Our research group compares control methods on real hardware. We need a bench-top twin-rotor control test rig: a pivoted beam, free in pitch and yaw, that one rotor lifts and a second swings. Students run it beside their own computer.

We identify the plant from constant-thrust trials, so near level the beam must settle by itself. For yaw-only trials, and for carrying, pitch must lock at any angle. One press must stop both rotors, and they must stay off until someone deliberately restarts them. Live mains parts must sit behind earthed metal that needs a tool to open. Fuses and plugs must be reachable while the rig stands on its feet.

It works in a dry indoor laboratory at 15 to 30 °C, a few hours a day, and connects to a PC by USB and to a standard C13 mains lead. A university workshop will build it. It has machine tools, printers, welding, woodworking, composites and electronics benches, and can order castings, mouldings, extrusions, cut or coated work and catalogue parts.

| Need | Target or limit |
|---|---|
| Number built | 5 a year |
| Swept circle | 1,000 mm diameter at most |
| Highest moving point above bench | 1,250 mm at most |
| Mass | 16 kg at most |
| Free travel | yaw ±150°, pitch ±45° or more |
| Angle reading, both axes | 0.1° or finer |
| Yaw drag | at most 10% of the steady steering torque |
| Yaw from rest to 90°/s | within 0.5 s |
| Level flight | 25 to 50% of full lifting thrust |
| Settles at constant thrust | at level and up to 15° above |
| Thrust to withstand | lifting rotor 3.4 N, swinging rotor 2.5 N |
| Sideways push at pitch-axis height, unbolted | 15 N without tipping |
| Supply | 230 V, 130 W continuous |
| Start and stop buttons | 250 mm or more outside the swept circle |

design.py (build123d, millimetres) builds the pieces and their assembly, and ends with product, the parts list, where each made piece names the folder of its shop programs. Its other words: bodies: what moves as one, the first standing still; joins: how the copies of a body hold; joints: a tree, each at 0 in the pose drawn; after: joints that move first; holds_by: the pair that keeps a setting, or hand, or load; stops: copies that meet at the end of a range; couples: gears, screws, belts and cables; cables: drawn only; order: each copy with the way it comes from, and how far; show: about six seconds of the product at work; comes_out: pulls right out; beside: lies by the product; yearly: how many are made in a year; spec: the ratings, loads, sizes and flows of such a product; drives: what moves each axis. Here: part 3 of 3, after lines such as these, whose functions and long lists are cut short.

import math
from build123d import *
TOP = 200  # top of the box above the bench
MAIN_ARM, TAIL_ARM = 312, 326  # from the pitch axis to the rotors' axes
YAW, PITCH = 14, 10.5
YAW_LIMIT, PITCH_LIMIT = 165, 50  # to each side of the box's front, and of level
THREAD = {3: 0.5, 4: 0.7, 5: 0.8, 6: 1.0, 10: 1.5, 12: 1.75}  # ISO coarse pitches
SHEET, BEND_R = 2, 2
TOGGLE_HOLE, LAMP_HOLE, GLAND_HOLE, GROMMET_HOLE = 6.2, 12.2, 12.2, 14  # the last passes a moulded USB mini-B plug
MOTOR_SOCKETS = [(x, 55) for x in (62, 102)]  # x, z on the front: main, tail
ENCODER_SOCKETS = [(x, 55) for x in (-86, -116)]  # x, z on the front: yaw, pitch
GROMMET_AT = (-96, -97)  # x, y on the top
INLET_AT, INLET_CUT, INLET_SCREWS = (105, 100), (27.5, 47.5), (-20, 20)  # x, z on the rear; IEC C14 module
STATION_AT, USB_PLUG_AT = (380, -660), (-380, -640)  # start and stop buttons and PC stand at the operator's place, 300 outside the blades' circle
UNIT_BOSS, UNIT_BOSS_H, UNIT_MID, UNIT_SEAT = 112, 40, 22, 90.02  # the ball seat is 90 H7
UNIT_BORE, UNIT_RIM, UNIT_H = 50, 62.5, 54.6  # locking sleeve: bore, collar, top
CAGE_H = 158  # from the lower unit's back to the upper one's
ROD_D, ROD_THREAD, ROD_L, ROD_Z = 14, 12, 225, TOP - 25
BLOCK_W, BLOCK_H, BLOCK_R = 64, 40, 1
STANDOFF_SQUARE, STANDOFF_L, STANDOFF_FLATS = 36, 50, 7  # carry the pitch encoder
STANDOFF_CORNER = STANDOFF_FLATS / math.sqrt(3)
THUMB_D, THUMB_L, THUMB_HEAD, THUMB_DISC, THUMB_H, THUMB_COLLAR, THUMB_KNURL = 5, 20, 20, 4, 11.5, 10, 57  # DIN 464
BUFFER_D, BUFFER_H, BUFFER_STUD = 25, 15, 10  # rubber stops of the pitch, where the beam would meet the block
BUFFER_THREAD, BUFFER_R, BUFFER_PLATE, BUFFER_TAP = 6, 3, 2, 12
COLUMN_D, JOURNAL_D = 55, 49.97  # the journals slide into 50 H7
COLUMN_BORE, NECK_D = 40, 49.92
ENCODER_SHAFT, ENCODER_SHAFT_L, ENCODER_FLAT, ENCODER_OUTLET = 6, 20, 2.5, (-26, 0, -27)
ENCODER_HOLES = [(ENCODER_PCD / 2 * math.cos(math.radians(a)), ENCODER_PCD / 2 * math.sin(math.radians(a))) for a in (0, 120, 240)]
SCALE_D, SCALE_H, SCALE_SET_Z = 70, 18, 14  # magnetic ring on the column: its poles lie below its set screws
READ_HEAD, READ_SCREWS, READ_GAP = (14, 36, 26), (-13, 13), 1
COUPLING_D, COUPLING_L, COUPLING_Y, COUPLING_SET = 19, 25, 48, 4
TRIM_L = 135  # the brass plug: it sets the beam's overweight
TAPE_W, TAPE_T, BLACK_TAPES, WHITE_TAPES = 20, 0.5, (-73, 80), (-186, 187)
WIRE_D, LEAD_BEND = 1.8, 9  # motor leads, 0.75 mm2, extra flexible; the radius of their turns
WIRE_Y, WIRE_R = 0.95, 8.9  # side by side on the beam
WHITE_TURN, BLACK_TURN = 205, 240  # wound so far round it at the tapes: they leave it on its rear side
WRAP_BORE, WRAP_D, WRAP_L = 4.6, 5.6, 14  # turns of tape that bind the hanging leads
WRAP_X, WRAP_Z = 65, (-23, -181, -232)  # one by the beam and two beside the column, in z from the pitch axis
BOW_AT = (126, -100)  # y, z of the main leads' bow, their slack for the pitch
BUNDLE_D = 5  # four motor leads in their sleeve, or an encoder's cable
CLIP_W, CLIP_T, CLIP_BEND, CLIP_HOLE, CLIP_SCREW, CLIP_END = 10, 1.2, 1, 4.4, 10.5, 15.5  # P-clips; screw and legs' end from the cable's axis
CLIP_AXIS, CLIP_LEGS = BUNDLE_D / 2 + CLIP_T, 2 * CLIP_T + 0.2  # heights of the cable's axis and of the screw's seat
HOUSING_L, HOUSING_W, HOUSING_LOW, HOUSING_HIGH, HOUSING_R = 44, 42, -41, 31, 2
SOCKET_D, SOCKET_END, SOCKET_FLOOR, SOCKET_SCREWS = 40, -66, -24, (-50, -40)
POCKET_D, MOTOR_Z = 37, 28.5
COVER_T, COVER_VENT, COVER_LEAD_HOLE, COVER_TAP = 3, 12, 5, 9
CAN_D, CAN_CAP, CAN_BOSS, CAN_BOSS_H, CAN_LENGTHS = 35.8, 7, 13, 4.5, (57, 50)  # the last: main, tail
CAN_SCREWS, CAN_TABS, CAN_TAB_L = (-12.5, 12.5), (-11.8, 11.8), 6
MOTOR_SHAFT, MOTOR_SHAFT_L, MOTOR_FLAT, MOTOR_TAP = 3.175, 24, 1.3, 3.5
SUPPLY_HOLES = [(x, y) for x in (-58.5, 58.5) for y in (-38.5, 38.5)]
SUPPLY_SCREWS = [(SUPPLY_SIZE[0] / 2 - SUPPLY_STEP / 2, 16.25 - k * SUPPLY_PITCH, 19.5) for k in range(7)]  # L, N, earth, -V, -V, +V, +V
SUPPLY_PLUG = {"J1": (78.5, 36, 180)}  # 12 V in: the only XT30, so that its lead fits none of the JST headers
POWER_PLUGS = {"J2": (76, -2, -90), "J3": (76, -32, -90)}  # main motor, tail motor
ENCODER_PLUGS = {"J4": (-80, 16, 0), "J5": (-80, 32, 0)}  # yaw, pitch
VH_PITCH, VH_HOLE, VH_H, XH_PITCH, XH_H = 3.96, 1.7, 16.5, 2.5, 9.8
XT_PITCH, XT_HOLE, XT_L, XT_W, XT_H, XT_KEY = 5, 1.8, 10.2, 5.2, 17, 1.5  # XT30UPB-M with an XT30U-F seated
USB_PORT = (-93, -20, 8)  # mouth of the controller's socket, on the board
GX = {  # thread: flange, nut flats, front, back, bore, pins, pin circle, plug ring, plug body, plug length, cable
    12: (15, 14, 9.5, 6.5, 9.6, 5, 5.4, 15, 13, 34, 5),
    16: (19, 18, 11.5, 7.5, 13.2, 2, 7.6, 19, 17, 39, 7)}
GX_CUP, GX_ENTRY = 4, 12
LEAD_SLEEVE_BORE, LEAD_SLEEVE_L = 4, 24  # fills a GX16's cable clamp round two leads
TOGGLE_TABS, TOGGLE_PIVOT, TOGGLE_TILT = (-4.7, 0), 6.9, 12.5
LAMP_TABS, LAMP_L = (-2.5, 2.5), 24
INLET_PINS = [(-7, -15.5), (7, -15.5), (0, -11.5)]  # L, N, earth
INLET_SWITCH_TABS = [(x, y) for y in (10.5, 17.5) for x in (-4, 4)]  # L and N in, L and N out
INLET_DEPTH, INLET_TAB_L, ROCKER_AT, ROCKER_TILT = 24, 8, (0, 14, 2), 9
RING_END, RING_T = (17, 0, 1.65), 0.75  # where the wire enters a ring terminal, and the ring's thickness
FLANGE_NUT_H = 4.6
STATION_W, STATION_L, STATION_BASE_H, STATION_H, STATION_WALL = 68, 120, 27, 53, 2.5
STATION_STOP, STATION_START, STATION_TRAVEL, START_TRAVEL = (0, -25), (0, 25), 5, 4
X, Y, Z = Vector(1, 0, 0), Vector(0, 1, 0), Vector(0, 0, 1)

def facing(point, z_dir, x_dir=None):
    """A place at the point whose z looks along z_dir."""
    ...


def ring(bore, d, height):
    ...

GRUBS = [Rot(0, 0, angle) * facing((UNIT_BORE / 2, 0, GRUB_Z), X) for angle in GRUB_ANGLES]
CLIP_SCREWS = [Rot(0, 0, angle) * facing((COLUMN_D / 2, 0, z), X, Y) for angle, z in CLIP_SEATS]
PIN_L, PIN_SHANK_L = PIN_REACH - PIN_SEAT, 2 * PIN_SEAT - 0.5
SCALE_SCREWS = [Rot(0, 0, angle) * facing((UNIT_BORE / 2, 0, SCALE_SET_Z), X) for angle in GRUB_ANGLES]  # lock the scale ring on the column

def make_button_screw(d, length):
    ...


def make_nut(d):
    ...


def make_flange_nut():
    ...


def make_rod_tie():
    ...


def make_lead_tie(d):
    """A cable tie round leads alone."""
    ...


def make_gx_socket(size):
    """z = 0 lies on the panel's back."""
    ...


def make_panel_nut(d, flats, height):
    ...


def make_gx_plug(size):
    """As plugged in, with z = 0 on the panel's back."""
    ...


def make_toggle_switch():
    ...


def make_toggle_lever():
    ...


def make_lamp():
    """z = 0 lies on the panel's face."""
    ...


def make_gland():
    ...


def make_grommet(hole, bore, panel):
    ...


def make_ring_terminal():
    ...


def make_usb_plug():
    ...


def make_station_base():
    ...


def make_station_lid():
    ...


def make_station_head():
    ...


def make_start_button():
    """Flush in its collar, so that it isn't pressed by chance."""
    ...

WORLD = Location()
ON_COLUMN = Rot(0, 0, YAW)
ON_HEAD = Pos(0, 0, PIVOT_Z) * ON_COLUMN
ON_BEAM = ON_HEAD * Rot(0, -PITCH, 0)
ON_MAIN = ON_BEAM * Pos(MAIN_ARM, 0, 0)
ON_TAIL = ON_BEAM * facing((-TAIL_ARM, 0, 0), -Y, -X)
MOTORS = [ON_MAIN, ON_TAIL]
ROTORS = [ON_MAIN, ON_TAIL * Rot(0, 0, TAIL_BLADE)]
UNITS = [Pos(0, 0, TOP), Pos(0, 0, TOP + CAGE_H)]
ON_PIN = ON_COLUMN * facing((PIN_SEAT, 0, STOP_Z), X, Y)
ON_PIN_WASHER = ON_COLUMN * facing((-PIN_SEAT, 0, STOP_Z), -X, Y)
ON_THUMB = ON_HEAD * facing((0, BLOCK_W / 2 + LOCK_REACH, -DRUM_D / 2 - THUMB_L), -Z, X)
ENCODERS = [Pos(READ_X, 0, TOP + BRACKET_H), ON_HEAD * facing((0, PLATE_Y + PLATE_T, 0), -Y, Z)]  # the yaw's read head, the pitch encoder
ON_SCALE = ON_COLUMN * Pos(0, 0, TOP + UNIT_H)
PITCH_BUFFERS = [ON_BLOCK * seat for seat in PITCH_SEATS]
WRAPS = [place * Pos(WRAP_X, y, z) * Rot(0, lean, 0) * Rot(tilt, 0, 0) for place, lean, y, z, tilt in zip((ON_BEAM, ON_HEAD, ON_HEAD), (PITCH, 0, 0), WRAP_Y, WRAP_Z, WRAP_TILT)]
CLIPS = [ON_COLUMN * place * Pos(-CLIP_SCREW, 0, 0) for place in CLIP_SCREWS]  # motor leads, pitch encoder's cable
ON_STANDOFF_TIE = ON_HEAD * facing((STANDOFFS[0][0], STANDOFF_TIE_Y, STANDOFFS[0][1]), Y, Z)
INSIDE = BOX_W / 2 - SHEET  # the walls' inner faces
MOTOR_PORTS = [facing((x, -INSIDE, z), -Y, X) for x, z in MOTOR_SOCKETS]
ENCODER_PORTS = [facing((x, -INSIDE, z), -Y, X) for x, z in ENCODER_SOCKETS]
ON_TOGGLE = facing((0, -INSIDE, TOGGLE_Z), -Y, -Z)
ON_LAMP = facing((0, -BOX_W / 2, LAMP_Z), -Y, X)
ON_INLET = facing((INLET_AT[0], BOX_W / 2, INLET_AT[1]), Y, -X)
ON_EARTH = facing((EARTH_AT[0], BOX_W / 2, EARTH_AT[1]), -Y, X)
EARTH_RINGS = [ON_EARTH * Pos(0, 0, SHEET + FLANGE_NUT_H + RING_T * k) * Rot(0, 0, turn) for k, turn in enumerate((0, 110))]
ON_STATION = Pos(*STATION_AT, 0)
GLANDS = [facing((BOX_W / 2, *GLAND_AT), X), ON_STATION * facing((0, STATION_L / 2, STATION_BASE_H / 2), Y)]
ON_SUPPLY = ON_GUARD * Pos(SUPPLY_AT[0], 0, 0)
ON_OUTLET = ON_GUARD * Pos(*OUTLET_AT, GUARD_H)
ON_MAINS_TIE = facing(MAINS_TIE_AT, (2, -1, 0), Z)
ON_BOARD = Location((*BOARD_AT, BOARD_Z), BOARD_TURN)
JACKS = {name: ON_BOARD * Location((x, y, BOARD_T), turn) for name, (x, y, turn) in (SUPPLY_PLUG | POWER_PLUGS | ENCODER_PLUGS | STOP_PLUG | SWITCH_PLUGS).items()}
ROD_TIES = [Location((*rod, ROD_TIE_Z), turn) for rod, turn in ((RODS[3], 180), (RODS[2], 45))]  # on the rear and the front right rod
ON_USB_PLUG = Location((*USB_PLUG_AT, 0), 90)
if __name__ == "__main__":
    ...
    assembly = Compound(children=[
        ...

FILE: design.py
        *[ON_INLET * facing((x, 0, -SHEET), -Z, Y) * make_nut(3) for x in INLET_SCREWS],  # Inlet nut
        ON_EARTH * facing((0, 0, 0), -Z) * make_button_screw(4, 16),  # Earth stud-1
        *[ON_EARTH * Pos(0, 0, z) * make_flange_nut() for z in (SHEET, SHEET + FLANGE_NUT_H + 2 * RING_T)],  # Earth nut
        *[place * make_ring_terminal() for place in EARTH_RINGS],  # Earth terminal
        *[place * make_gx_socket(16) for place in MOTOR_PORTS],  # Motor socket
        *[place * Pos(0, 0, SHEET) * make_panel_nut(16, GX[16][1], 2) for place in MOTOR_PORTS],  # Motor socket nut
        *[place * make_gx_plug(16) for place in MOTOR_PORTS],  # Motor plug
        *[place * Pos(0, 0, GX[16][9] + 1 - GX_ENTRY) * ring(LEAD_SLEEVE_BORE, GX[16][10], LEAD_SLEEVE_L) for place in MOTOR_PORTS],  # Lead sleeve
        *[place * make_gx_socket(12) for place in ENCODER_PORTS],  # Encoder socket
        *[place * Pos(0, 0, SHEET) * make_panel_nut(12, GX[12][1], 2) for place in ENCODER_PORTS],  # Encoder socket nut
        *[place * make_gx_plug(12) for place in ENCODER_PORTS],  # Encoder plug
        ON_TOGGLE * make_toggle_switch(),  # Enable switch-1
        ON_TOGGLE * make_toggle_lever(),  # Enable lever-1
        ON_TOGGLE * Pos(0, 0, SHEET) * make_panel_nut(6, 8, 2),  # Enable switch nut-1
        ON_LAMP * make_lamp(),  # Pilot lamp-1
        ON_LAMP * Pos(0, 0, -SHEET - 2.5) * make_panel_nut(12, 15, 2.5),  # Pilot lamp nut-1
        *[place * make_gland() for place in GLANDS],  # Gland
        *[place * Pos(0, 0, -wall - 5) * make_panel_nut(12, 17, 5) for place, wall in zip(GLANDS, (SHEET, STATION_WALL))],  # Gland nut
        ON_STATION * make_station_base(),  # Stop station base-1
        ON_STATION * make_station_lid(),  # Stop station lid-1
        ON_STATION * make_station_head(),  # Stop station head-1
        ON_STATION * make_start_button(),  # Start button-1
        Location((*GROMMET_AT, TOP)) * make_grommet(GROMMET_HOLE, 4.2, SHEET),  # Grommet-1
        Location((*GROMMET_AT, TOP - 8), 90) * make_lead_tie(4),  # USB tie-1
        ON_USB_PLUG * make_usb_plug(),  # USB plug-1
        *[place * make_rod_tie() for place in ROD_TIES],  # Rod tie
    ])


# ================================================================ product
def at(place, x=0.0, y=0.0, z=0.0):
    return [round(v, 3) for v in (place * Pos(x, y, z)).position]


def way(place, direction):
    return [round(v, 6) for v in (place * Pos(direction)).position - place.position]


def copies(name, first, last=None):
    """Name-1 to Name-first, or Name-first to Name-last."""
    return [f"{name}-{k}" for k in (range(first, last + 1) if last else range(1, first + 1))]


def made(name, material, finish, *threads):
    return {name: {"folder": name.lower().replace(" ", "_"), "material": material, "finish": finish} | ({"threads": list(threads)} if threads else {})}


def standard(name, size, finish=None):
    return {name: {"bought": size} | ({"finish": finish} if finish else {})}


def unit(name, bought, material, finish, grams, *threads, **more):
    return {name: {"bought": bought, "material": material, "finish": finish, "grams": grams} | ({"threads": list(threads)} if threads else {}) | more}


def thread(male, d, start, end, pitch=None):
    return {"male": male, "d": d, "pitch": pitch or THREAD[d], "from": list(start), "to": list(end)}


def put(names, direction=None, travel=40, place=WORLD):
    """A step of the assembly: the copies come from that direction."""
    step = {"put": [names] if isinstance(names, str) else names}
    return step | {"from": way(place, direction), "travel": travel} if direction else step


def lead_in(names, *moves):
    """A step that takes several straight moves, given from the place outward."""
    return put(names) | {"path": [[round(v, 3) for v in move] for move in moves]}


def aside(name, *steps):
    """What is built on the bench before it goes in."""
    return {"group": name, "steps": list(steps)}


def group(name, direction, travel, place, *steps):
    """What is built aside, and then put on as one."""
    return [aside(name, *steps), put("@" + name, direction, travel, place)]


def cable(d, finish, *points):
    """points: (body, place, point) or (body, place, point, direction); between given directions the cable runs on smoothly."""
    spots = [Vector(at(p[1], *p[2])) for p in points]
    through = []
    for k, (body, place, _, *heading) in enumerate(points):
        ahead = Vector(way(place, heading[0])) if heading else (spots[k + 1] - spots[k]).normalized() + (spots[k] - spots[k - 1]).normalized()
        through.append([body, list(spots[k]), [round(v, 4) for v in ahead.normalized()]])
    return {"d": d, "finish": finish, "through": through}


def fixed(*point, heading=None):
    """A cable's point on the base."""
    return ("base", WORLD, point, heading) if heading else ("base", WORLD, point)


def jack(name, pin=0.0, leaving=False):
    """A cable's end in a plug on the board."""
    return "base", JACKS[name], (pin, 0, XT_H if name in SUPPLY_PLUG else VH_H if name in POWER_PLUGS else XH_H), Z if leaving else -Z


def round_beam(x, angle, side, heading=None, radius=WIRE_R):
    """A lead's point on the beam; the angle runs from below over the front to the top."""
    point = ("beam", ON_BEAM * Rot(-angle, 0, 0), (x, side * WIRE_Y, -radius))
    return (*point, heading) if heading else point


def in_bundle(point, x, y):
    """One lead's place at a point of the bundle's way."""
    body, place, spot, heading = point
    return body, place, tuple(Vector(spot) + X * x + X.cross(Vector(heading)).normalized() * y), heading


def in_clip(k):
    """A cable's way down through a clip on the column."""
    return [("column", CLIPS[k], (0, s * CLIP_W / 2, CLIP_AXIS), -Y) for s in (1, -1)]


def in_rod_tie(k):
    """A cable's way down through the tie on a rod."""
    return [("base", ROD_TIES[k], (0, -(ROD_D + BUNDLE_D) / 2, z), -Z) for z in (5, -5)]


# The motor leads' yaw loop: 330 long in its sleeve, from their clip to the tie on the front right rod; it lays itself round the upper unit, under the pendulum's tip
YAW_LOOP = [
    *in_clip(0), ("column", ON_COLUMN, (44, 2, 409), (0.6, -0.7, -0.4)), fixed(70, -32, 398, heading=(0.4, -0.9, -0.25)), fixed(88, -98, 372, heading=(0.1, -0.8, -0.6)),
    fixed(88, -122, 330, heading=(-0.15, 0.2, -1)), fixed(73, -84, 304, heading=(-0.35, 0.8, -0.45)), *in_rod_tie(1)]


def motor_lead(k, side):
    """One lead of the main (0) or tail (1) motor: through the cover, round the beam, through a loop at each axis that is tied at both ends, and on to its plug."""
    motor, y, out = MOTORS[k], side * WIRE_Y, (1, -1)[k]
    hole, cover, port = CAN_TABS[side > 0], HOUSING_LOW - COVER_T, MOTOR_SOCKETS[k][0] + side
    path = [("beam", motor, (hole, 0, z), -Z) for z in (MOTOR_Z - CAN_LENGTHS[k] - CAN_TAB_L, cover)]
    path += [("beam", motor, (hole - LEAD_BEND, side, cover - LEAD_BEND), -X)] + [("beam", motor, (-20, 1, cover - LEAD_BEND), -X)] * (side > 0)
    path += [("beam", motor, (-44, y, -36) if k == 0 else (-44, 12 + y, -36))]
    mouth, white, black = out * ((MAIN_ARM, TAIL_ARM)[k] + SOCKET_END), WHITE_TAPES[out > 0], BLACK_TAPES[out > 0]
    tape_ends = [x + out * e * (TAPE_W / 2 + 2) for x in (white, black) for e in (1, -1)]
    coil = (tape_ends[0] - mouth) / 4  # along the beam, from point to point
    path += [round_beam(mouth + out * 2, 0, side, radius=SOCKET_D / 2 + 3), round_beam(mouth + coil, 35, side, radius=13)]
    path += [round_beam(mouth + n * coil, angle, side, (coil, -9, 0), WIRE_R + 0.5) for n, angle in ((2, 95), (3, 155))]
    path += [round_beam(x, WHITE_TURN, side, -out * X) for x in tape_ends[:2]]
    path += [round_beam(white - out * 32, 270, side, (-out * 20, -10, 0), WIRE_R + 2), round_beam((white + 2 * black) / 3 + out * 6, 325, side, -out * X, WIRE_R + (3, 8)[k])]
    path += [round_beam(black + out * 24, 275, side, (-out * 10, 6, 0), WIRE_R + 1.5), *[round_beam(x, BLACK_TURN, side, -out * X) for x in tape_ends[2:]]]
    leave = tape_ends[3] - out * LEAD_BEND
    path += [round_beam(leave, BLACK_TURN - 6, side, (0, -0.1, -1), WIRE_R + LEAD_BEND)]  # up and to the rear, clear of block, cheek and buffers at both stops
    if k == 0:  # a bow of 230 from wrap to wrap, of which the upper stop takes 205
        path += [("beam", ON_BEAM, (62, 33 + y, 8 + y), (0.2, 0.5, -1))]
        path += [*[("beam", WRAPS[0], (0, y, z), -Z) for z in (WRAP_L / 2, -WRAP_L / 2)], ("column", ON_HEAD, (WRAP_X, BOW_AT[0] + y, BOW_AT[1]), -Z)]
    else:  # a U of 120, of which a stop takes 100 at most, to the tie on a standoff; then along the rear cheek, under the lock
        path += [("beam", ON_BEAM, (leave, 36, 19 + y), Y)]
        rear = BLOCK_W / 2 + 3 + y
        path += [("column", ON_HEAD, (-42, 76, y - 15), X), *[("column", ON_STANDOFF_TIE, (y, -STANDOFF_CORNER - WIRE_D / 2, z), -Z) for z in (4, -4)]]
        path += [("column", ON_HEAD, (-20, rear, -35), -Z), ("column", ON_HEAD, (0, rear, -54), X), ("column", ON_HEAD, (30, rear + 2, -62), (1, 0.2, -1)), ("column", ON_HEAD, (53, 46 + y, -115))]
    # All four hang beside the column, down to their clip.
    x = -out * WIRE_Y
    path += [("column", wrap, (x, y, z), -Z) for wrap in WRAPS[1:] for z in (WRAP_L / 2, -WRAP_L / 2)]
    path += [in_bundle(point, x, y) for point in YAW_LOOP]
    if k == 0:
        path += [fixed(61 + side, -90, 232), fixed(57 + 6 * side, -140, TOP + 7), fixed(58 + 7 * side, -153, 165), fixed(port + 3 * side - 4, -178, 112)]
    else:
        path += [fixed(82 + side, -86, 234), fixed(101 + side, -140, TOP + 7), fixed(105 + side, -153, 165), fixed(port - 2, -178, 112)]
    plug = -INSIDE - GX[16][9] - 1
    path += [fixed(port, plug - 32, 72, heading=-Z), *[fixed(port, plug - out_of_plug, MOTOR_SOCKETS[k][1], heading=Y) for out_of_plug in (LEAD_SLEEVE_L - GX_ENTRY, 0)]]
    return cable(WIRE_D, ("#d8c6b4 plastic", "#8a6a58 plastic")[side > 0], *path)


def on_bench(d, *spots):
    """A lead's points where it lies slack on the bench: x, y and the way it runs there."""
    return [fixed(x, y, d / 2, heading=heading) for x, y, heading in spots]


def supply_screw(k, leaving=False, aside=0.0):
    x, y, z = SUPPLY_SCREWS[k]
    return "base", ON_SUPPLY, (x + 3.3, y + aside, z - 1.2), X if leaving else -X


def inlet_tab(tab, leaving=True):
    return "base", ON_INLET, (*tab, -INLET_DEPTH - INLET_TAB_L), -Z if leaving else Z


GREY, GX12_MOUTH, GX12_CUPS, GX16_CUPS = "#66707c plastic", (0, 0, GX[12][9] + 1), (0, 0, -GX[12][3] - GX_CUP), -GX[16][3] - GX_CUP

# Rails: 230 V mains, fused 2 A in the inlet, to the supply, all behind the mains guard and on insulated receptacles; 12 V 12.5 A from the supply to J1 (XT30, 15 A), fused 10 A on the
# board, its minus earthed; 5 V 0.5 A from the board's regulator, for encoders, current amplifiers and the brake's comparator. The controller takes 12 V and talks to the PC by USB.
# Motor rail: 12 V through K1 and K2 in series (force-guided, 8 A and 15 A peak), which close on 10 ohm, 1.2 A; a transistor bridges that once the capacitors are full.
# It carries 6 A with both motors at their ratings and up to 10 A for a second, and lights the pilot lamp (J8).
# Main motor, 3 A and 5 A peak: four 35 A transistors on driver U1, a 5 A fuse, J2 (10 A), the left GX16 (7 A), two leads of 0.75 mm2; 16-bit PWM on D9, D10; its current on A7.
# Tail motor, 3.9 A and 5 A peak: four more on U2, a 5 A fuse, J3, the right GX16, two leads of 0.75 mm2; PWM on D5, D6; its current on A6.
# Each winding's current passes a shunt, and the controller limits it. Whatever the controller does, U7 drops the relays when a current, averaged over 1 s, passes 3.2 A (main)
# or 4 A (tail) either way: a propeller caught in level flight (8 A) is cut off in 0.35 s. The fuses are for shorted leads; a suppressor across each motor takes the kick.
# Slowing rotors feed back up to 4.3 A; from 13.1 V a chopper lays 2.7 ohm across the motor rail, which takes 4.8 A, so the supply's 13.8 V trip isn't reached.
# Yaw encoder: right GX12, J4, inputs D2, D4, A2. Pitch encoder: left GX12, J5, inputs D3, D7, A3.
# Start and stop are both in the station at the operator's place, on six cores to J6. Start pulls K1 and K2 in, but only if both have dropped; then they hold themselves, and
# the controller keeps both duties at zero until it has seen the rail rise and the PC has sent a new command. The stop button (one contact on each side of the coils), the enable
# switch (J7) and Q1, which U7 or the controller's watchdog opens, each drop both until the next start. There is no holding brake and no fan.
CABLES = [
    *[motor_lead(k, side) for k in (0, 1) for side in (-1, 1)],
    cable(BUNDLE_D, "#a89c8c plastic", *YAW_LOOP),  # braided sleeve over the four leads, gripped by the same clip and tie
    cable(5, GREY, ("base", ENCODERS[0], (-READ_HEAD[0] / 2, 0, READ_HEAD[2] / 2), -X), fixed(-100, 0, 259), fixed(-135, 0, 254), fixed(-165, 0, 232), fixed(-186, 0, 198), fixed(-213, 0, 140), fixed(-230, -10, 76),
          fixed(-236, -110, 22, heading=-Y), fixed(-150, -245, 30, heading=X), ("base", ENCODER_PORTS[0], GX12_MOUTH, -Z)),
    # The pitch encoder has a highly flexible cable, with a yaw loop of 340 from its clip to the tie on the rear right rod.
    cable(BUNDLE_D, GREY, ("column", ENCODERS[1], ENCODER_OUTLET, -X), ("column", ON_HEAD, (10, 66, -140)), *in_clip(1), fixed(28, 54, 432), fixed(64, 78, 396), fixed(104, 94, 358, heading=(1, 0, -0.9)),
          fixed(126, 72, 338, heading=(0, -1, -0.3)), fixed(103, 49, 335, heading=-X), fixed(66, 61, 315, heading=(-0.6, 0.3, -0.7)), *in_rod_tie(0), fixed(42, 76, 232), fixed(-20, 86, 208), fixed(-135, 54, 207),
          fixed(-178, 47, 178), fixed(-212, 45, 120), fixed(-224, 28, 64), fixed(-216, -90, 30, heading=-Y), fixed(-160, -222, 42, heading=X), ("base", ENCODER_PORTS[1], GX12_MOUTH, -Z)),
    # The USB and station leads are 1.5 m long outside the box
    cable(4, "white plastic", ("base", ON_BOARD, USB_PORT, -X), fixed(-62, -128, 66, heading=Z),
          *[fixed(*GROMMET_AT, TOP + z, heading=Z) for z in (-50, -14, 2)], fixed(-120, -97, 223, heading=-X), fixed(-152, -97, 192), fixed(-169, -97, 107), fixed(-185, -110, 30),
          *on_bench(4, (-230, -130, -X), (-520, -130, -X), (-600, -210, -Y), (-520, -290, X), (-300, -290, X), (-220, -370, -Y), (-300, -450, -X), (USB_PLUG_AT[0], -530, -Y)),
          ("base", ON_USB_PLUG, (18.5, 0, 4), -X)),
    cable(5, "#d8d4c8 plastic", jack("J6", leaving=True), fixed(-96, -52, 74), fixed(0, -80, 84), fixed(70, -105, 130), ("base", GLANDS[0], (0, 0, -14), Z), ("base", GLANDS[0], (0, 0, 21), Z),
          fixed(194, -105, 135), fixed(212, -100, 50),
          *on_bench(5, (260, -110, X), (550, -110, X), (630, -190, -Y), (550, -270, -X), (300, -270, -X), (220, -350, -Y), (300, -430, X), (STATION_AT[0], -510, -Y)),
          ("base", GLANDS[1], (0, 0, 24), -Z), ("base", GLANDS[1], (0, 0, -STATION_L / 2 + 36), -Z)),
    # The leads from the walls are plugged through the service opening, and pass under the yaw stop.
    *[cable(WIRE_D, finish, ("base", MOTOR_PORTS[k], (side * GX[16][6] / 2, 0, GX16_CUPS), -Z), fixed((30, 70)[k] + 2 * side, -50, 58), fixed((-60, -26)[k] + 2 * side, 56, 70), jack(name, side * VH_PITCH / 2))
      for k, name in enumerate(("J2", "J3")) for side, finish in ((-1, "red plastic"), (1, "black plastic"))],
    *[cable(4, GREY, ("base", port, GX12_CUPS, -Z), fixed((x + at(JACKS[name])[0]) / 2, -96, 62), jack(name)) for port, (x, _), name in zip(ENCODER_PORTS, ENCODER_SOCKETS, ENCODER_PLUGS)],
    *[cable(1.3, "yellow plastic", ("base", ON_TOGGLE, (x, 0, -13.9), -Z), fixed(side - 14, -112, 150), fixed(-56, side - 84, 90), fixed(-104, side - 44, 70), jack("J7", side * XH_PITCH / 2)) for x, side in zip(TOGGLE_TABS, (-1, 1))],
    *[cable(1.3, "white plastic", ("base", ON_LAMP, (x, 0, -LAMP_L - 5), -Z), fixed(x / 2 - 2, -103, 135), fixed(-40, x / 2 - 62, 72), fixed(-90, x / 2 - 30, 60), jack("J8", x / 2)) for x in LAMP_TABS],
    # Only the two 12 V leads come out of the mains guard.
    *[cable(2.6, finish, supply_screw(screw_no, True), *[("base", ON_OUTLET, (0, 1.4 * side, z), Z) for z in (-3, 2)], fixed(42, 68, 78 + 1.4 * side, heading=-X),
            *[fixed(x, 98, 72 + 1.4 * side, heading=-X) for x in (-30, -90)], jack("J1", -side * XT_PITCH / 2)) for screw_no, side, finish in ((5, -1, "red plastic"), (3, 1, "black plastic"))],
    *[cable(2.4, finish, inlet_tab(INLET_PINS[k]), ("base", ON_INLET, ((-6, 6)[k], -2.5, -46), Y), inlet_tab(INLET_SWITCH_TABS[k], False)) for k, finish in enumerate(("brown plastic", "blue plastic"))],
    *[cable(2.4, finish, inlet_tab(INLET_SWITCH_TABS[2 + k]), fixed(95 - 6 * k, 96 + 2 * k, 119 - 4 * k, heading=(-1, 0, -0.1)), ("base", ON_MAINS_TIE, (1.2 - 2.4 * k, 0, 0), -Z), supply_screw(k))
      for k, finish in enumerate(("brown plastic", "blue plastic"))],
    cable(2.4, "green plastic", inlet_tab(INLET_PINS[2]), fixed(105, 97, 75, heading=-Z), fixed(116, 120, 60, heading=Y), ("base", EARTH_RINGS[0], RING_END, -X)),
    cable(2.4, "green plastic", ("base", EARTH_RINGS[1], RING_END, X), supply_screw(2, aside=1.3)),
    cable(1.8, "green plastic", supply_screw(2, True, -1.3), ("base", ON_SUPPLY, (83.2, SUPPLY_SCREWS[3][1] - 0.65, SUPPLY_SCREWS[3][2] - 1.2), -Y), supply_screw(4)),
]

ALUMINIUM, SHEET_ALLOY, BLUE, DARK, NYLON = "aluminium 6061-T6", "aluminium 5052-H32", "#1f2a78 paint", "#2f3740 anodised aluminium", "#cdc07a plastic"
SHAFT_STEEL = "stainless steel 420"  # bar as sold, quenched and tempered to 800 MPa
F210 = "F210 four-bolt flange housing without insert, ball seat 90, bolts 111 apart"
YAW_BEARING = "deep-groove ball bearing 61911-2Z/C3 (6911ZZ), 55 x 80 x 13, two non-contact steel shields"  # no seal rubs on the yaw axis; C3 play for the pressed inner ring
ENCODER = "incremental shaft encoder 40 mm, 2048 pulses with index, 5 V 40 mA"
MAIN_MOTOR = "brushed DC motor 555, 12 V 3 A, 6300 rpm"  # 0.0182 N m/A, 0.83 ohm: 4900 rpm and 3.4 N with its propeller
TAIL_MOTOR = "brushed DC motor 540, 12 V 4 A, 15000 rpm, flatted 1/8 inch shaft"  # 0.0077 N m/A, 0.44 ohm, 0.9 A idle: with its propeller 9100 rpm and 1.5 N at 3.9 A, 10600 rpm and 2.1 N at 5 A
PITCH_RUBBER = "rubber stop buffer 25 x 15, stud M6 x 10"  # about 85 N/mm under the tube: a drop of 0.6 J squeezes it 3.7 mm, a run-away of 1.3 J 5.5 mm, which is 6 degrees
YAW_RUBBER = "rubber spring ISO 10069-1, CR 70 Shore A, 32 x 50, bore 13.5"  # the controller cuts the drives above 180 degrees a second, 0.5 J, which squeezes it 3 mm
SUPPLY = "enclosed power supply 12 V 150 W, 12.5 A, 159 x 97 x 30, with terminal cover"
FOOT = "rubber foot 30 x 15, screw hole M5, 21 kg"
INLET = "IEC appliance inlet with switch and fuse, C14, 10 A, screwed"
TOGGLE = "miniature toggle switch, M6 bush, on-off, 3 A"
STATION = "control station, box 68 x 120 with one M12 entry: latching emergency stop switch, 2 NC, and flush start button, 1 NO, 10 A"
CABLE_TIE = "cable tie 2.5 x 100, nylon, 80 N"
MOTOR_THREADS = [thread(False, 3, (x, 0, 0), (x, 0, -MOTOR_TAP)) for x in CAN_SCREWS]

PIECES = {
    **made("Box shell", SHEET_ALLOY, BLUE),
    **made("Left side", SHEET_ALLOY, BLUE),
    **made("Service cover", SHEET_ALLOY, BLUE),
    **made("Right side", SHEET_ALLOY, BLUE),
    **made("Floor", SHEET_ALLOY, "aluminium"),
    **made("Doubler", ALUMINIUM, "aluminium"),
    **made("Encoder bracket", SHEET_ALLOY, BLUE),
    **made("Tie rod", "free-cutting steel 11SMnPb30", "blackened steel"),
    **made("Centring bush", ALUMINIUM, "aluminium"),
    **made("Column", ALUMINIUM, "aluminium", *[thread(False, 4, at(place), at(place, z=(COLUMN_BORE - COLUMN_D) / 2)) for place in CLIP_SCREWS]),
    **made("Stop pin", "aluminium 7075-T6", "aluminium"),
    **made("Pin washer", SHAFT_STEEL, "stainless steel"),
    **made("Stop post", "free-cutting steel 11SMnPb30", "blackened steel"),
    **made("Head block", ALUMINIUM, "aluminium"),
    **made("Front cheek", ALUMINIUM, DARK),
    **made("Rear cheek", ALUMINIUM, DARK),
    **made("Head cap", ALUMINIUM, DARK),
    **made("Encoder plate", ALUMINIUM, "aluminium"),
    **made("Beam hub", ALUMINIUM, "aluminium"),
    **made("Pitch shaft", SHAFT_STEEL, "stainless steel"),
    **made("Coupling sleeve", "brass C360", "brass"),
    **made("Pendulum", "stainless steel 303", "stainless steel"),
    **made("Beam", ALUMINIUM, "aluminium"),
    **made("Beam plug", ALUMINIUM, "aluminium"),
    **made("Trim plug", "brass C360", "brass"),
    **made("Motor housing", "PA6", NYLON),
    **made("Socket liner", ALUMINIUM, "aluminium"),
    **made("Motor cover", "acetal (POM)", NYLON),
    **made("Motor disc", ALUMINIUM, "#17191c anodised aluminium"),
    **made("Propeller adapter", ALUMINIUM, "aluminium"),
    **made("Propeller washer", ALUMINIUM, "aluminium"),
    **made("Control board", "FR4", "green"),
    **made("Lock block", ALUMINIUM, "aluminium"),
    **made("Mains guard", SHEET_ALLOY, "aluminium"),
    **made("Bearing cartridge", "structural steel S355", "blackened steel"),
    **made("Locking sleeve", "structural steel S355", "blackened steel"),
    **unit("Bearing unit housing", F210, "cast iron", "#2c4034 paint", 1670),
    **unit("Bearing unit outer ring", YAW_BEARING, "bearing steel 100Cr6", "steel", 125),
    **unit("Bearing unit inner ring", YAW_BEARING, "bearing steel 100Cr6", "steel", 65),
    **unit("Bearing circlip", "bore circlip DIN 472 80 x 2.5, groove 83.5 x 2.65", "spring steel", "blackened steel", 24.4, flexible=True),  # closed with pliers to go in
    **standard("Pitch bearing outer ring", "BEARING 608"),  # shielded and oiled, with C3 play for the pressed seat
    **standard("Pitch bearing inner ring", "BEARING 608"),
    **unit("Encoder", ENCODER, "aluminium", "black plastic", 85, *[thread(False, 3, (x, y, 0), (x, y, -6)) for x, y in ENCODER_HOLES]),
    **unit("Encoder shaft", ENCODER, "stainless steel 303", "stainless steel", 10),
    **unit("Coupling", "beam coupling 19 x 25, bores 8 and 6", "aluminium", "aluminium", 14, *[thread(False, 4, (COUPLING_D / 2, 0, z), (r, 0, z)) for z, r in ((COUPLING_SET, 4), (COUPLING_L - COUPLING_SET, 3))]),
    **unit("Scale ring", "magnetic scale ring 70 x 50, 18 high, with index and two M4 set screws", "aluminium", "black plastic", 95,
           *[thread(False, 4, at(place, z=(SCALE_D - UNIT_BORE) / 2), at(place)) for place in SCALE_SCREWS]),
    **unit("Read head", "magnetic read head for the scale ring, gap 1 mm, 2048 pulses a turn with index, 5 V 40 mA", "aluminium", "black plastic", 35,
           *[thread(False, 3, (0, y, 0), (0, y, 6)) for y in READ_SCREWS]),
    **unit("Main motor", MAIN_MOTOR, "steel", "blackened steel", 210, *MOTOR_THREADS),
    **unit("Main motor shaft", MAIN_MOTOR, "steel", "steel", 5),
    **unit("Tail motor", TAIL_MOTOR, "steel", "blackened steel", 153, *MOTOR_THREADS),
    **unit("Tail motor shaft", TAIL_MOTOR, "steel", "steel", 4.3),
    **unit("Main propeller", "two-blade propeller 250 x 115, keyed hub", "PA6-GF30", "#8a9098 plastic", 13),
    **unit("Tail propeller", "two-blade propeller 152 x 100, symmetrical blades for both directions, keyed hub", "PA6-GF30", "#8a9098 plastic", 6),
    **unit("Pitch buffer", PITCH_RUBBER, "rubber", "black rubber", 7.3),
    **unit("Pitch buffer stud", PITCH_RUBBER, "steel", "zinc steel", 8.7, thread(True, BUFFER_THREAD, (0, 0, 0), (0, 0, -BUFFER_STUD))),
    **unit("Yaw buffer", YAW_RUBBER, "rubber", "black rubber", 42),
    **unit("Foot", FOOT, "rubber", "black rubber", 9.9),
    **unit("Foot washer", FOOT, "steel", "zinc steel", 0.8),
    **unit("Black tape", "PVC insulating tape 20 wide, black", "PVC", "black plastic", 0.7, flexible=True),
    **unit("White tape", "PVC insulating tape 20 wide, white", "PVC", "white plastic", 0.7, flexible=True),
    **unit("Lead wrap", "PVC insulating tape, black, wound round the leads", "PVC", "black plastic", 0.15, flexible=True),
    **unit("Rod tie", CABLE_TIE, "PA6", "black plastic", 0.3, flexible=True),
    **unit("Beam tie", CABLE_TIE, "PA6", "black plastic", 0.3, flexible=True),
    **unit("Pitch lock screw", "knurled thumb screw DIN 464 M5 x 20, nylon", "PA6", "white plastic", 2.5, thread(True, THUMB_D, (0, 0, 0), (0, 0, -THUMB_L))),

    **unit("Cable clip", "nylon P-clip 5 mm, 10 wide, M4", "PA6", "white plastic", 0.6, flexible=True),
    **unit("Standoff tie", CABLE_TIE, "PA6", "black plastic", 0.2, flexible=True),
    **unit("Mains tie", "nylon cable tie, 2.5 wide, drawn tight on two leads", "PA6", "black plastic", 0.2),
    **unit("USB tie", "nylon cable tie, 2.5 wide, drawn tight on a 4 mm lead as its strain relief", "PA6", "black plastic", 0.3),
    **unit("Encoder standoff", "male-female hexagon standoff M4 x 50 + 8, 7 across flats, brass", "brass", "nickel", 18,
           thread(True, 4, (0, 0, -1.5 * THREAD[4]), (0, 0, -8)), thread(False, 4, (0, 0, STANDOFF_L), (0, 0, STANDOFF_L - 8))),
    **unit("Power supply", SUPPLY, "aluminium", "aluminium", 480, *[thread(False, 3, (x, y, 0), (x, y, 3.5)) for x, y in SUPPLY_HOLES]),
    **unit("Terminal cover", SUPPLY, "PC", "clear", 1.5),
    **unit("Supply header", "XT30 header XT30UPB-M with plug XT30U-F, 2 ways, 15 A", "PA6", "yellow plastic", 2),
    **unit("Power header", "JST VH header with plug, 2 ways, 10 A", "PA6", "white plastic", 1.6),
    **unit("Encoder header", "JST XH header with plug, 5 ways, 3 A", "PA6", "white plastic", 1),
    **unit("Stop header", "JST XH header with plug, 6 ways, 3 A", "PA6", "white plastic", 1.2),
    **unit("Switch header", "JST XH header with plug, 2 ways, 3 A", "PA6", "white plastic", 0.5),
    **unit("Mains inlet", INLET, "PA6", "black plastic", 28),
    **unit("Mains rocker", INLET, "PC", "red plastic", 1.5),
    **unit("Earth nut", "serrated flange nut M4, class 8, zinc plated", "steel", "zinc steel", 1.5, thread(False, 4, (0, 0, 0), (0, 0, FLANGE_NUT_H))),  # on bare metal
    **unit("Earth terminal", "uninsulated M4 crimp ring terminal for 1 mm2", "copper", "tin", 0.6),
    **unit("Motor socket", "GX aviation connector, 16 mm panel socket, 2 pins, 125 V, 7 A", "zinc", "nickel", 11.7, thread(True, 16, (0, 0, 0), (0, 0, GX[16][2]), 1)),
    **unit("Motor socket nut", "panel nut M16 x 1", "brass", "nickel", 1.4, thread(False, 16, (0, 0, 0), (0, 0, 2), 1)),
    **unit("Motor plug", "GX aviation plug GX16-2, 2 contacts, 7 mm cable, 200 V, 7 A", "zinc", "nickel", 23, thread(False, 16, (0, 0, 4.5), (0, 0, GX[16][2]), 1)),
    **unit("Encoder socket", "GX aviation connector, 12 mm panel socket, 5 pins, 125 V, 3 A", "zinc", "nickel", 6.2, thread(True, 12, (0, 0, 0), (0, 0, GX[12][2]), 1)),
    **unit("Encoder socket nut", "panel nut M12 x 1", "brass", "nickel", 1, thread(False, 12, (0, 0, 0), (0, 0, 2), 1)),
    **unit("Encoder plug", "GX aviation plug GX12-5, 5 contacts, 5 mm cable, 125 V, 3 A", "zinc", "nickel", 12.6, thread(False, 12, (0, 0, 4.5), (0, 0, GX[12][2]), 1)),
    **unit("Enable switch", TOGGLE, "brass", "nickel", 3, thread(True, 6, (0, 0, 0), (0, 0, 9), 0.75)),
    **unit("Enable lever", TOGGLE, "brass", "chrome", 0.9),
    **unit("Enable switch nut", "panel nut M6 x 0.75", "brass", "nickel", 0.5, thread(False, 6, (0, 0, 0), (0, 0, 2), 0.75)),
    **unit("Pilot lamp", "LED panel indicator 12 mm, metal bezel, clear lens, 12 V 15 mA", "brass", "chrome", 12, thread(True, 12, (0, 0, 0), (0, 0, -LAMP_L), 1)),
    **unit("Pilot lamp nut", "panel nut M12 x 1, 15 across flats", "brass", "nickel", 1.7, thread(False, 12, (0, 0, 0), (0, 0, 2.5), 1)),
    **unit("Gland", "nylon cable gland M12 x 1.5, closed on a 5 mm cable", "PA6", "black plastic", 3.9, thread(True, 12, (0, 0, 0), (0, 0, -8), 1.5)),
    **unit("Gland nut", "nylon locknut M12 x 1.5", "PA6", "black plastic", 1, thread(False, 12, (0, 0, 0), (0, 0, 5), 1.5)),
    **unit("Stop station base", STATION, "ABS", "grey plastic", 72),
    **unit("Stop station lid", STATION, "ABS", "yellow plastic", 96),
    **unit("Stop station head", STATION, "PA6", "red plastic", 14),
    **unit("Start button", STATION, "PA6", "green plastic", 3),
    **unit("Guard grommet", "rubber grommet for a 12 mm hole, bore 8, 1 mm panel", "rubber", "black rubber", 0.6),
    **unit("Grommet", "split rubber grommet for a 14 mm hole and a 4 mm lead, 2 mm panel", "rubber", "black rubber", 1.2),
    **unit("Lead sleeve", "rubber cable sleeve 7 x 4, 24 long", "rubber", "black rubber", 0.7),
    **unit("USB plug", "USB-A plug of a moulded A to mini-B lead, 4 mm", "PVC", "white plastic", 6.8),
    **standard("Clinch nut", "CLINCH M5"),
    **standard("Service nut", "CLINCH M4"),
    **standard("Guard nut", "CLINCH M4"),
    **standard("Board standoff", "STANDOFF M3x12"),
    **standard("Earth stud", "ISO7380 M4x16", "zinc steel"),
    **standard("Inlet nut", "ISO4032 M3"),
    **standard("Rod nut", "ISO4032 M12"),
    **standard("Rod washer", "ISO7089 M12"),
    **standard("Propeller nut", "ISO7040 M6", "blackened steel"),
    **standard("Dowel", "ISO2338 4x12"),
    **standard("Foot screw", "ISO7380 M5x12"),
    **standard("Floor screw", "ISO7380 M5x8"),
    **standard("Bracket screw", "ISO7380 M4x10", "zinc steel"),
    **standard("Service screw", "ISO7380 M4x8", "zinc steel"),
    **standard("Guard screw", "ISO7380 M4x8", "zinc steel"),
    **standard("Supply screw", "ISO7380 M3x5", "zinc steel"),
    **standard("Board screw", "ISO7380 M3x6"),
    **standard("Cheek screw", "ISO4762 M5x40"),
    **standard("Stop screw", "ISO7380 M6x25", "zinc steel"),
    **standard("Clip screw", "ISO7380 M4x10", "zinc steel"),
    **standard("Pin screw", "ISO7380 M6x16"),
    **standard("Pinch screw", "ISO4762 M3x16"),
    **standard("Lock block screw", "ISO4762 M4x25"),
    **standard("Plate screw", "ISO4762 M4x10"),
    **standard("Cover screw", "ISO4762 M3x10", "blackened steel"),
    **standard("Pitch encoder screw", "ISO4762 M3x8"),
    **standard("Read head screw", "ISO7380 M3x6"),
    **standard("Cap screw", "ISO10642 M4x12", "blackened steel"),
    **standard("Inlet screw", "ISO10642 M3x10"),
    **standard("Motor screw", "ISO10642 M3x8", "blackened steel"),
    # All set screws, the motor screws, the screws of stop pin and stop post, and the pitch buffers go into metal, with medium threadlocker.
    **standard("Grub screw", "ISO4026 M10x8", "blackened steel"),
    **standard("Head screw", "ISO4026 M6x8"),
    **standard("Pendulum screw", "ISO4026 M5x8", "blackened steel"),
    **standard("Socket screw", "ISO4026 M4x25", "blackened steel"),
    **standard("Hub screw", "ISO4026 M4x8"),
    **standard("Sleeve screw", "ISO4026 M4x6"),
    **standard("Coupling screw", "ISO4026 M4x6"),
    **standard("Scale screw", "ISO4026 M4x8"),
    **standard("Adapter screw", "ISO4026 M3x8"),
}


def rotor_copies(k, name):
    return [f"{name} motor shaft-1", f"{name} propeller-1", f"Propeller adapter-{k}", f"Propeller washer-{k}", f"Propeller nut-{k}", *copies("Adapter screw", 2 * k - 1, 2 * k)]


def rotor_steps(k, name):
    """Motor and housing are built aside and pinned on the beam; the rotor follows."""
    motor, rotor = MOTORS[k - 1], ROTORS[k - 1]
    return [
        *group(f"{name.lower()} drive", X, 60, motor,
               put(f"Motor housing-{k}"), put(f"Socket liner-{k}", -X, 50, motor), put([f"{name} motor-1", f"{name} motor shaft-1"], -Z, 110, motor), put(f"Motor disc-{k}", Z, 40, motor),
               put(copies("Motor screw", 2 * k - 1, 2 * k), Z, 30, motor), put(f"Motor cover-{k}", -Z, 20, motor), put(copies("Cover screw", 4 * k - 3, 4 * k), -Z, 20, motor)),
        put(copies("Socket screw", 2 * k - 1, 2 * k), Z, 40, motor),
        put(f"Propeller adapter-{k}", Z, 30, rotor), put(f"Adapter screw-{2 * k - 1}", X, 15, rotor), put(f"Adapter screw-{2 * k}", -X, 15, rotor),
        put(f"{name} propeller-1", Z, 40, rotor), put(f"Propeller washer-{k}", Z, 30, rotor), put(f"Propeller nut-{k}", Z, 30, rotor)]


def unit_steps(k, travel):
    """A bearing unit is built on the bench: the filled cartridge goes in on edge and is swung flat; then the sleeve is pressed in, with the inner ring supported from the back."""
    swing = {"turn": {"at": at(UNITS[k - 1], z=UNIT_MID), "axis": [1, 0, 0], "angle": 90}}
    rings = [f"Bearing unit {part} ring-{k}" for part in ("outer", "inner")]
    return [
        aside(f"cartridge {k}", put(f"Bearing cartridge-{k}"), put(rings, Z, 30), put(f"Bearing circlip-{k}", Z, 20)),
        *group(f"bearing unit {k}", Z, travel, WORLD, put(f"Bearing unit housing-{k}"), put(f"@cartridge {k}", -Z, 80) | swing, put(f"Locking sleeve-{k}", Z, 40))]


def bearing_copies(k):
    return [f"Pitch bearing {part} ring-{k}" for part in ("outer", "inner")]


HEADERS = ["Supply header-1", *copies("Power header", 2), *copies("Encoder header", 2), "Stop header-1", *copies("Switch header", 2)]
OUT_BELOW = -TOP * Z  # through the box's open bottom
LEVER = Vector(way(ON_TOGGLE * Rot(0, -TOGGLE_TILT, 0), Z))
ORDER = [
    # box
    put("Box shell-1"), lead_in(copies("Clinch nut", 6), 10 * Z, 300 * X),
    *group("left side", -X, 40, WORLD, put("Left side-1"), put(copies("Service nut", 6), X, 10)), put("Right side-1", X),
    put("Doubler-1", -Z, 200), *group("yaw stop", -Z, 200, WORLD, put("Stop post-1"), put("Yaw buffer-1", Z, 60)), put("Stop screw-1", Z, 35),
    # mains: the supply comes with its leads on; they are plugged on the inlet's tabs, and the guard goes over all
    lead_in(["Power supply-1", "Terminal cover-1"], -50 * Y, OUT_BELOW), put(copies("Supply screw", 4), Y, 15),
    put(["Mains inlet-1", "Mains rocker-1"], Y, 45), put(copies("Inlet screw", 2), Y, 20), lead_in(copies("Inlet nut", 2), -50 * Y, OUT_BELOW),
    put("Earth stud-1", Y, 25), *[lead_in(name, -50 * Y, OUT_BELOW) for name in ("Earth nut-1", "Earth terminal-1", "Earth terminal-2", "Earth nut-2")],
    {"put": ["Mains tie-1"], "in_place": "tied"},
    aside("guard", put("Mains guard-1"), put(copies("Guard nut", 2), -Y, 10), put("Guard grommet-1", -Y, 10)), lead_in("@guard", -50 * Y, OUT_BELOW), put(copies("Guard screw", 2), Y, 15),
    # panel parts
    lead_in(copies("Motor socket", 2), 50 * Y, OUT_BELOW), put(copies("Motor socket nut", 2), -Y, 20),
    lead_in(copies("Encoder socket", 2), 50 * Y, OUT_BELOW), put(copies("Encoder socket nut", 2), -Y, 20),
    lead_in(["Enable switch-1", "Enable lever-1"], 9.2 * Y, -15 * LEVER, 30 * Y, OUT_BELOW), lead_in("Enable switch nut-1", -7.2 * Y, 20 * LEVER),
    put("Pilot lamp-1", -Y, 35), lead_in("Pilot lamp nut-1", 50 * Y, OUT_BELOW),
    put("Gland-1", X, 20), lead_in("Gland nut-1", -20 * X, 30 * Y, OUT_BELOW), put("Grommet-1", Z, 10),
    # cage and column
    *unit_steps(1, 80), put("Scale ring-1", Z, 30),
    put(copies("Centring bush", 4), Z, 30),
    *[step for k in range(1, 5) for step in group(
        f"rod {k}", Z, 70, WORLD, put(f"Tie rod-{k}"), put(f"Rod nut-{k + 4}", -Z, 70), put(f"Rod nut-{k + 8}", Z, 70), put(f"Centring bush-{k + 4}", Z, 70))],
    put(copies("Rod washer", 4), -Z, 200), put(copies("Rod nut", 4), -Z, 200),
    *unit_steps(2, 60), put(copies("Rod washer", 5, 8), Z, 50), put(copies("Rod nut", 13, 16), Z, 50),
    put("Column-1", Z, 300),
    *[put(f"Grub screw-{2 * n + k + 1}", Z, 15, ON_COLUMN * grub) for n in (0, 1) for k, grub in enumerate(GRUBS)],
    # the stop pin comes from below, and its screw is driven through the service opening
    lead_in("Stop pin-1", Vector(way(ON_PIN, Z)) * (PIN_SHANK_L + 1), Vector(way(ON_PIN, X)) * 30, OUT_BELOW),
    *[lead_in(name, Vector(way(ON_PIN_WASHER, Z)) * 20, OUT_BELOW) for name in ("Pin washer-1", "Pin screw-1")],
    *[put(f"Scale screw-{k}", Z, 15, ON_SCALE * place) for k, place in enumerate(SCALE_SCREWS, 1)],
    # the read head comes in from the left, and is set with a shim before its bracket is screwed down
    aside("yaw sensor", put("Encoder bracket-1"), put("Read head-1", Z, 40), put(copies("Read head screw", 2), -Z, 30)), lead_in("@yaw sensor", 5 * Z, -150 * X),
    put(copies("Bracket screw", 4), Z, 70),
    # head
    aside("front cheek", put("Front cheek-1"), put(bearing_copies(1), Y, 15, ON_HEAD)),
    aside("rear cheek", put("Rear cheek-1"), put(bearing_copies(2), -Y, 15, ON_HEAD)),
    *group("head", Z, 40, WORLD, put("Head block-1"), put(copies("Dowel", 4), Z, 15),
           *[put([f"Pitch buffer-{k}", f"Pitch buffer stud-{k}"], Z, 20, place) for k, place in enumerate(PITCH_BUFFERS, 1)],
           put("@front cheek", Z, 30), put("@rear cheek", Z, 30), put(copies("Cheek screw", 4), -Z, 60)),
    put(copies("Head screw", 2), Y, 15, ON_HEAD),
    # beam: the hub is clamped on the bench, with the dry shaft as a drift to bring the cross holes in line
    *group("beam", Z, 80, WORLD, put("Beam-1"), put("Beam hub-1", X, 320, ON_BEAM), put(copies("Pinch screw", 2), Z, 25, ON_BEAM)),
    put("Pitch shaft-1", -Y, 90, ON_BEAM), put(copies("Hub screw", 2), Z, 40, ON_BEAM),
    put("Head cap-1", Z, 20), put(copies("Cap screw", 4), Z, 20),
    put("Pendulum-1", Z, 300, ON_BEAM), put("Pendulum screw-1", -Y, 15, ON_BEAM),
    put("Coupling sleeve-1", Y, 35, ON_HEAD), put("Sleeve screw-1", Z, 40, ON_BEAM), put("Coupling-1", Y, 20, ON_HEAD), put("Coupling screw-1", Z, 40, ON_BEAM),
    put("Lock block-1", Y, 50, ON_HEAD), put(copies("Lock block screw", 2), Y, 50, ON_HEAD), put("Pitch lock screw-1", -Z, 25), put(copies("Encoder standoff", 4), Y, 60, ON_HEAD),
    *group("pitch sensor", Y, 30, ON_HEAD, put("Encoder plate-1"), put(["Encoder-1", "Encoder shaft-1"], Y, 30, ON_HEAD), put(copies("Pitch encoder screw", 3), -Y, 30, ON_HEAD)),
    put(copies("Plate screw", 4), Y, 50, ON_HEAD), put("Coupling screw-2", Z, 40, ON_BEAM),
    put("Trim plug-1", X, TRIM_L + 10, ON_BEAM), put("Beam plug-1", -X, 50, ON_BEAM), *rotor_steps(1, "Main"), *rotor_steps(2, "Tail"),
    {"put": copies("Black tape", 2) + copies("White tape", 2) + copies("Lead wrap", 3), "in_place": "wound"},
    *[put(f"{name}-{k}", Z, 20, place) for k, place in enumerate(CLIPS, 1) for name in ("Cable clip", "Clip screw")],
    {"put": [*copies("Beam tie", 2), "Standoff tie-1", *copies("Rod tie", 2), "USB tie-1"], "in_place": "tied"},
    # floor
    aside("board", put("Control board-1"), put(HEADERS, Z, 20)),
    *group("floor", -Z, 60, WORLD, put("Floor-1"), put(copies("Board standoff", 6), -Z, 20), put("@board", Z, 30), put(copies("Board screw", 6), Z, 30)),
    put(copies("Floor screw", 2), -Z, 15), *[put([f"Foot-{k}", f"Foot washer-{k}"], -Z, 20) for k in range(1, 5)], put(copies("Foot screw", 4), -Z, 30),
    put("Service cover-1", -X, 20), put(copies("Service screw", 6), -X, 20),
    put(copies("Motor plug", 2), -Y, 20), put(copies("Lead sleeve", 2), -Y, 20), put(copies("Encoder plug", 2), -Y, 20), put("USB plug-1", Z, 20),
    *group("stop station", Z, 100, WORLD, put("Stop station base-1"), put("Gland-2", Y, 20), lead_in("Gland nut-2", -10 * Y, 40 * Z), put(["Stop station lid-1", "Stop station head-1", "Start button-1"], Z, 30)),
]

PITCH_RANGE = [round(-PITCH_LIMIT - PITCH, 1), round(PITCH_LIMIT - PITCH, 1)]
YAW_RANGE = [-YAW_LIMIT - YAW, YAW_LIMIT - YAW]
LOCK_TURN, LOCK_OUT = 360, 18 * 360  # open the pitch lock; take its screw out
HOUSINGS = copies("Motor housing", 2)

product = {
    "name": "Twin-rotor control test rig",
    "yearly": 5,
    "pieces": PIECES,
    "bodies": {
        "base": ["Box shell-1"],
        "column": ["Column-1", "Scale ring-1", *copies("Scale screw", 2), *copies("Bearing unit inner ring", 2), *copies("Locking sleeve", 2), *copies("Grub screw", 4), *copies("Cable clip", 2), *copies("Clip screw", 2), "Stop pin-1", "Pin washer-1", "Pin screw-1", "Head block-1", *copies("Head screw", 2),
                   "Front cheek-1", "Rear cheek-1", *copies("Dowel", 4), *copies("Cheek screw", 4), "Head cap-1", *copies("Cap screw", 4), *copies("Pitch bearing outer ring", 2),
                   *copies("Pitch buffer", 2), *copies("Pitch buffer stud", 2), *copies("Lead wrap", 2, 3), "Lock block-1", *copies("Lock block screw", 2),
                   *copies("Encoder standoff", 4), "Standoff tie-1", "Encoder plate-1", *copies("Plate screw", 4), "Encoder-1", *copies("Pitch encoder screw", 3)],
        "beam": ["Beam-1", "Beam hub-1", *copies("Hub screw", 2), *copies("Pinch screw", 2), *copies("Pitch bearing inner ring", 2), "Pitch shaft-1",
                 "Pendulum-1", "Pendulum screw-1", "Coupling sleeve-1", "Sleeve screw-1", "Coupling-1", *copies("Coupling screw", 2), "Encoder shaft-1", "Beam plug-1", "Trim plug-1", *copies("Black tape", 2), *copies("White tape", 2),
                 *copies("Beam tie", 2), "Lead wrap-1", *HOUSINGS, *copies("Socket liner", 2), *copies("Socket screw", 4), "Main motor-1", "Tail motor-1",
                 *copies("Motor disc", 2), *copies("Motor screw", 4), *copies("Motor cover", 2), *copies("Cover screw", 8)],
        "main rotor": rotor_copies(1, "Main"),
        "tail rotor": rotor_copies(2, "Tail"),
        "lock screw": ["Pitch lock screw-1"],
        "enable lever": ["Enable lever-1"],
        "start button": ["Start button-1"],
        "stop button": ["Stop station head-1"],
        "mains rocker": ["Mains rocker-1"],
    },
    "joins": [
        ["Left side-1", "Box shell-1", "weld"], ["Right side-1", "Box shell-1", "weld"],  # TIG, dressed flush
        *[[nut, "Box shell-1", "press"] for nut in copies("Clinch nut", 6)],
        *[[nut, "Left side-1", "press"] for nut in copies("Service nut", 6)],
        *[[nut, "Mains guard-1", "press"] for nut in copies("Guard nut", 2)],
        *[[standoff, "Floor-1", "press"] for standoff in copies("Board standoff", 6)],
        *[[dowel, "Head block-1", "press"] for dowel in copies("Dowel", 4)],  # m6 in H7 is only a light drive fit; the cheeks shut them in
        *[[f"Locking sleeve-{k}", f"Bearing unit inner ring-{k}", "press"] for k in (1, 2)],
        ["Pitch bearing outer ring-1", "Front cheek-1", "press"], ["Pitch bearing outer ring-2", "Rear cheek-1", "press"],
        ["Beam hub-1", "Beam-1", "clamp"],
        *[[f"Socket liner-{k}", housing, "press"] for k, housing in enumerate(HOUSINGS, 1)],
        *[[f"Lead sleeve-{k}", f"Motor plug-{k}", "press"] for k in (1, 2)],  # squeezed by the plug's own cable clamp
        *[[tape, "Beam-1", "glue"] for tape in copies("Black tape", 2) + copies("White tape", 2)],
        ["Rod tie-1", "Tie rod-4", "tie"], ["Rod tie-2", "Tie rod-3", "tie"], ["Standoff tie-1", "Encoder standoff-1", "tie"],
        *[[f"Beam tie-{k}", f"Black tape-{k}", "tie"] for k in (1, 2)],
        *[[header, "Control board-1", "solder"] for header in HEADERS],
    ],
    # Yaw and pitch are free: only thrust, under the PC's control, moves and holds them. Without it the main end lies on its buffer.
    # The main rotor holds 0.4 cos p + 0.13 sin p N m at a pitch p: 0.5 N lift it off, and level flight takes 1.3 N of its 3.4, at 3000 rpm.
    # Its reaction of 0.02 N m bears on the yaw, and the tail rotor holds against it.
    # For trials of yaw alone, and for carrying, the thumb screw locks the pitch at any angle: 300 N on the drum hold 0.75 N m. It is drawn shut, and is opened to fly.
    "joints": [
        {"name": "yaw", "type": "hinge", "on": "base", "moves": "column", "at": [0, 0, TOP + CAGE_H], "axis": [0, 0, 1], "range": YAW_RANGE, "holds_by": "load"},
        {"name": "pitch", "type": "hinge", "on": "column", "moves": "beam", "at": at(ON_HEAD), "axis": way(ON_HEAD, -Y), "range": PITCH_RANGE,
         "holds_by": ["Pitch lock screw-1", "Coupling sleeve-1"], "after": {"pitch lock": LOCK_TURN}},
        {"name": "pitch lock", "type": "screw", "on": "column", "moves": "lock screw", "at": at(ON_THUMB), "axis": way(ON_THUMB, Z), "pitch": THREAD[THUMB_D], "range": [0, LOCK_OUT], "comes_out": True},
        {"name": "main rotor", "type": "hinge", "on": "beam", "moves": "main rotor", "at": at(ON_MAIN, z=MOTOR_Z), "axis": way(ON_MAIN, Z)},
        {"name": "tail rotor", "type": "hinge", "on": "beam", "moves": "tail rotor", "at": at(ON_TAIL, z=MOTOR_Z), "axis": way(ON_TAIL, Z)},
        {"name": "enable", "type": "hinge", "on": "base", "moves": "enable lever", "at": at(ON_TOGGLE, z=TOGGLE_PIVOT), "axis": way(ON_TOGGLE, Y), "range": [0, 2 * TOGGLE_TILT], "holds_by": ["Enable lever-1", "Enable switch-1"]},
        {"name": "start", "type": "slide", "on": "base", "moves": "start button", "at": at(ON_STATION, *STATION_START, STATION_H), "axis": [0, 0, -1], "range": [0, START_TRAVEL], "holds_by": "hand"},
        {"name": "stop", "type": "slide", "on": "base", "moves": "stop button", "at": at(ON_STATION, *STATION_STOP, STATION_H), "axis": [0, 0, -1], "range": [0, STATION_TRAVEL], "holds_by": ["Stop station head-1", "Stop station lid-1"]},
        {"name": "mains", "type": "hinge", "on": "base", "moves": "mains rocker", "at": at(ON_INLET, *ROCKER_AT), "axis": way(ON_INLET, Y), "range": [0, 2 * ROCKER_TILT], "holds_by": ["Mains rocker-1", "Mains inlet-1"]},
    ],
    "stops": [
        *[{"joint": "yaw", "at": end, "between": ["Stop pin-1", "Yaw buffer-1"]} for end in YAW_RANGE],
        {"joint": "pitch", "at": PITCH_RANGE[0], "between": ["Beam-1", "Pitch buffer-2"]}, {"joint": "pitch", "at": PITCH_RANGE[1], "between": ["Beam-1", "Pitch buffer-1"]},
    ],
    "couples": [],
    "drives": [
        {"joint": "main rotor", "by": ["Main motor-1", "Main motor shaft-1"], "rated": 0.055, "peak": 0.091, "speed": 4900 * 6},
        {"joint": "tail rotor", "by": ["Tail motor-1", "Tail motor shaft-1"], "rated": 0.023, "peak": 0.031, "speed": 10600 * 6},
    ],
    "cables": CABLES,
    "order": ORDER,
    "beside": ["Stop station base-1"],
    "show": [
        {"move": {"pitch lock": LOCK_TURN, "main rotor": 360}, "seconds": 0.4},
        {"move": {"yaw": 40, "pitch": -45, "main rotor": 1440, "tail rotor": 1080}, "seconds": 1.6},
        {"move": {"pitch": 25, "main rotor": 3240, "tail rotor": 1440}, "seconds": 1.3},
        {"move": {"yaw": -42, "pitch": -20, "main rotor": 5400, "tail rotor": -720}, "seconds": 2.1},
        {"move": {"yaw": 0, "pitch": 0, "main rotor": 7200, "tail rotor": 720}, "seconds": 1.5},
    ],
    "spec": {"grams": 12000, "volts": 230, "watts": 130,
             "loads": [{"on": housing, "newtons": thrust, "way": way(place, Z), "at": at(place, z=MOTOR_Z)} for housing, place, thrust in zip(HOUSINGS, MOTORS, (3.4, 2.5))]},
}
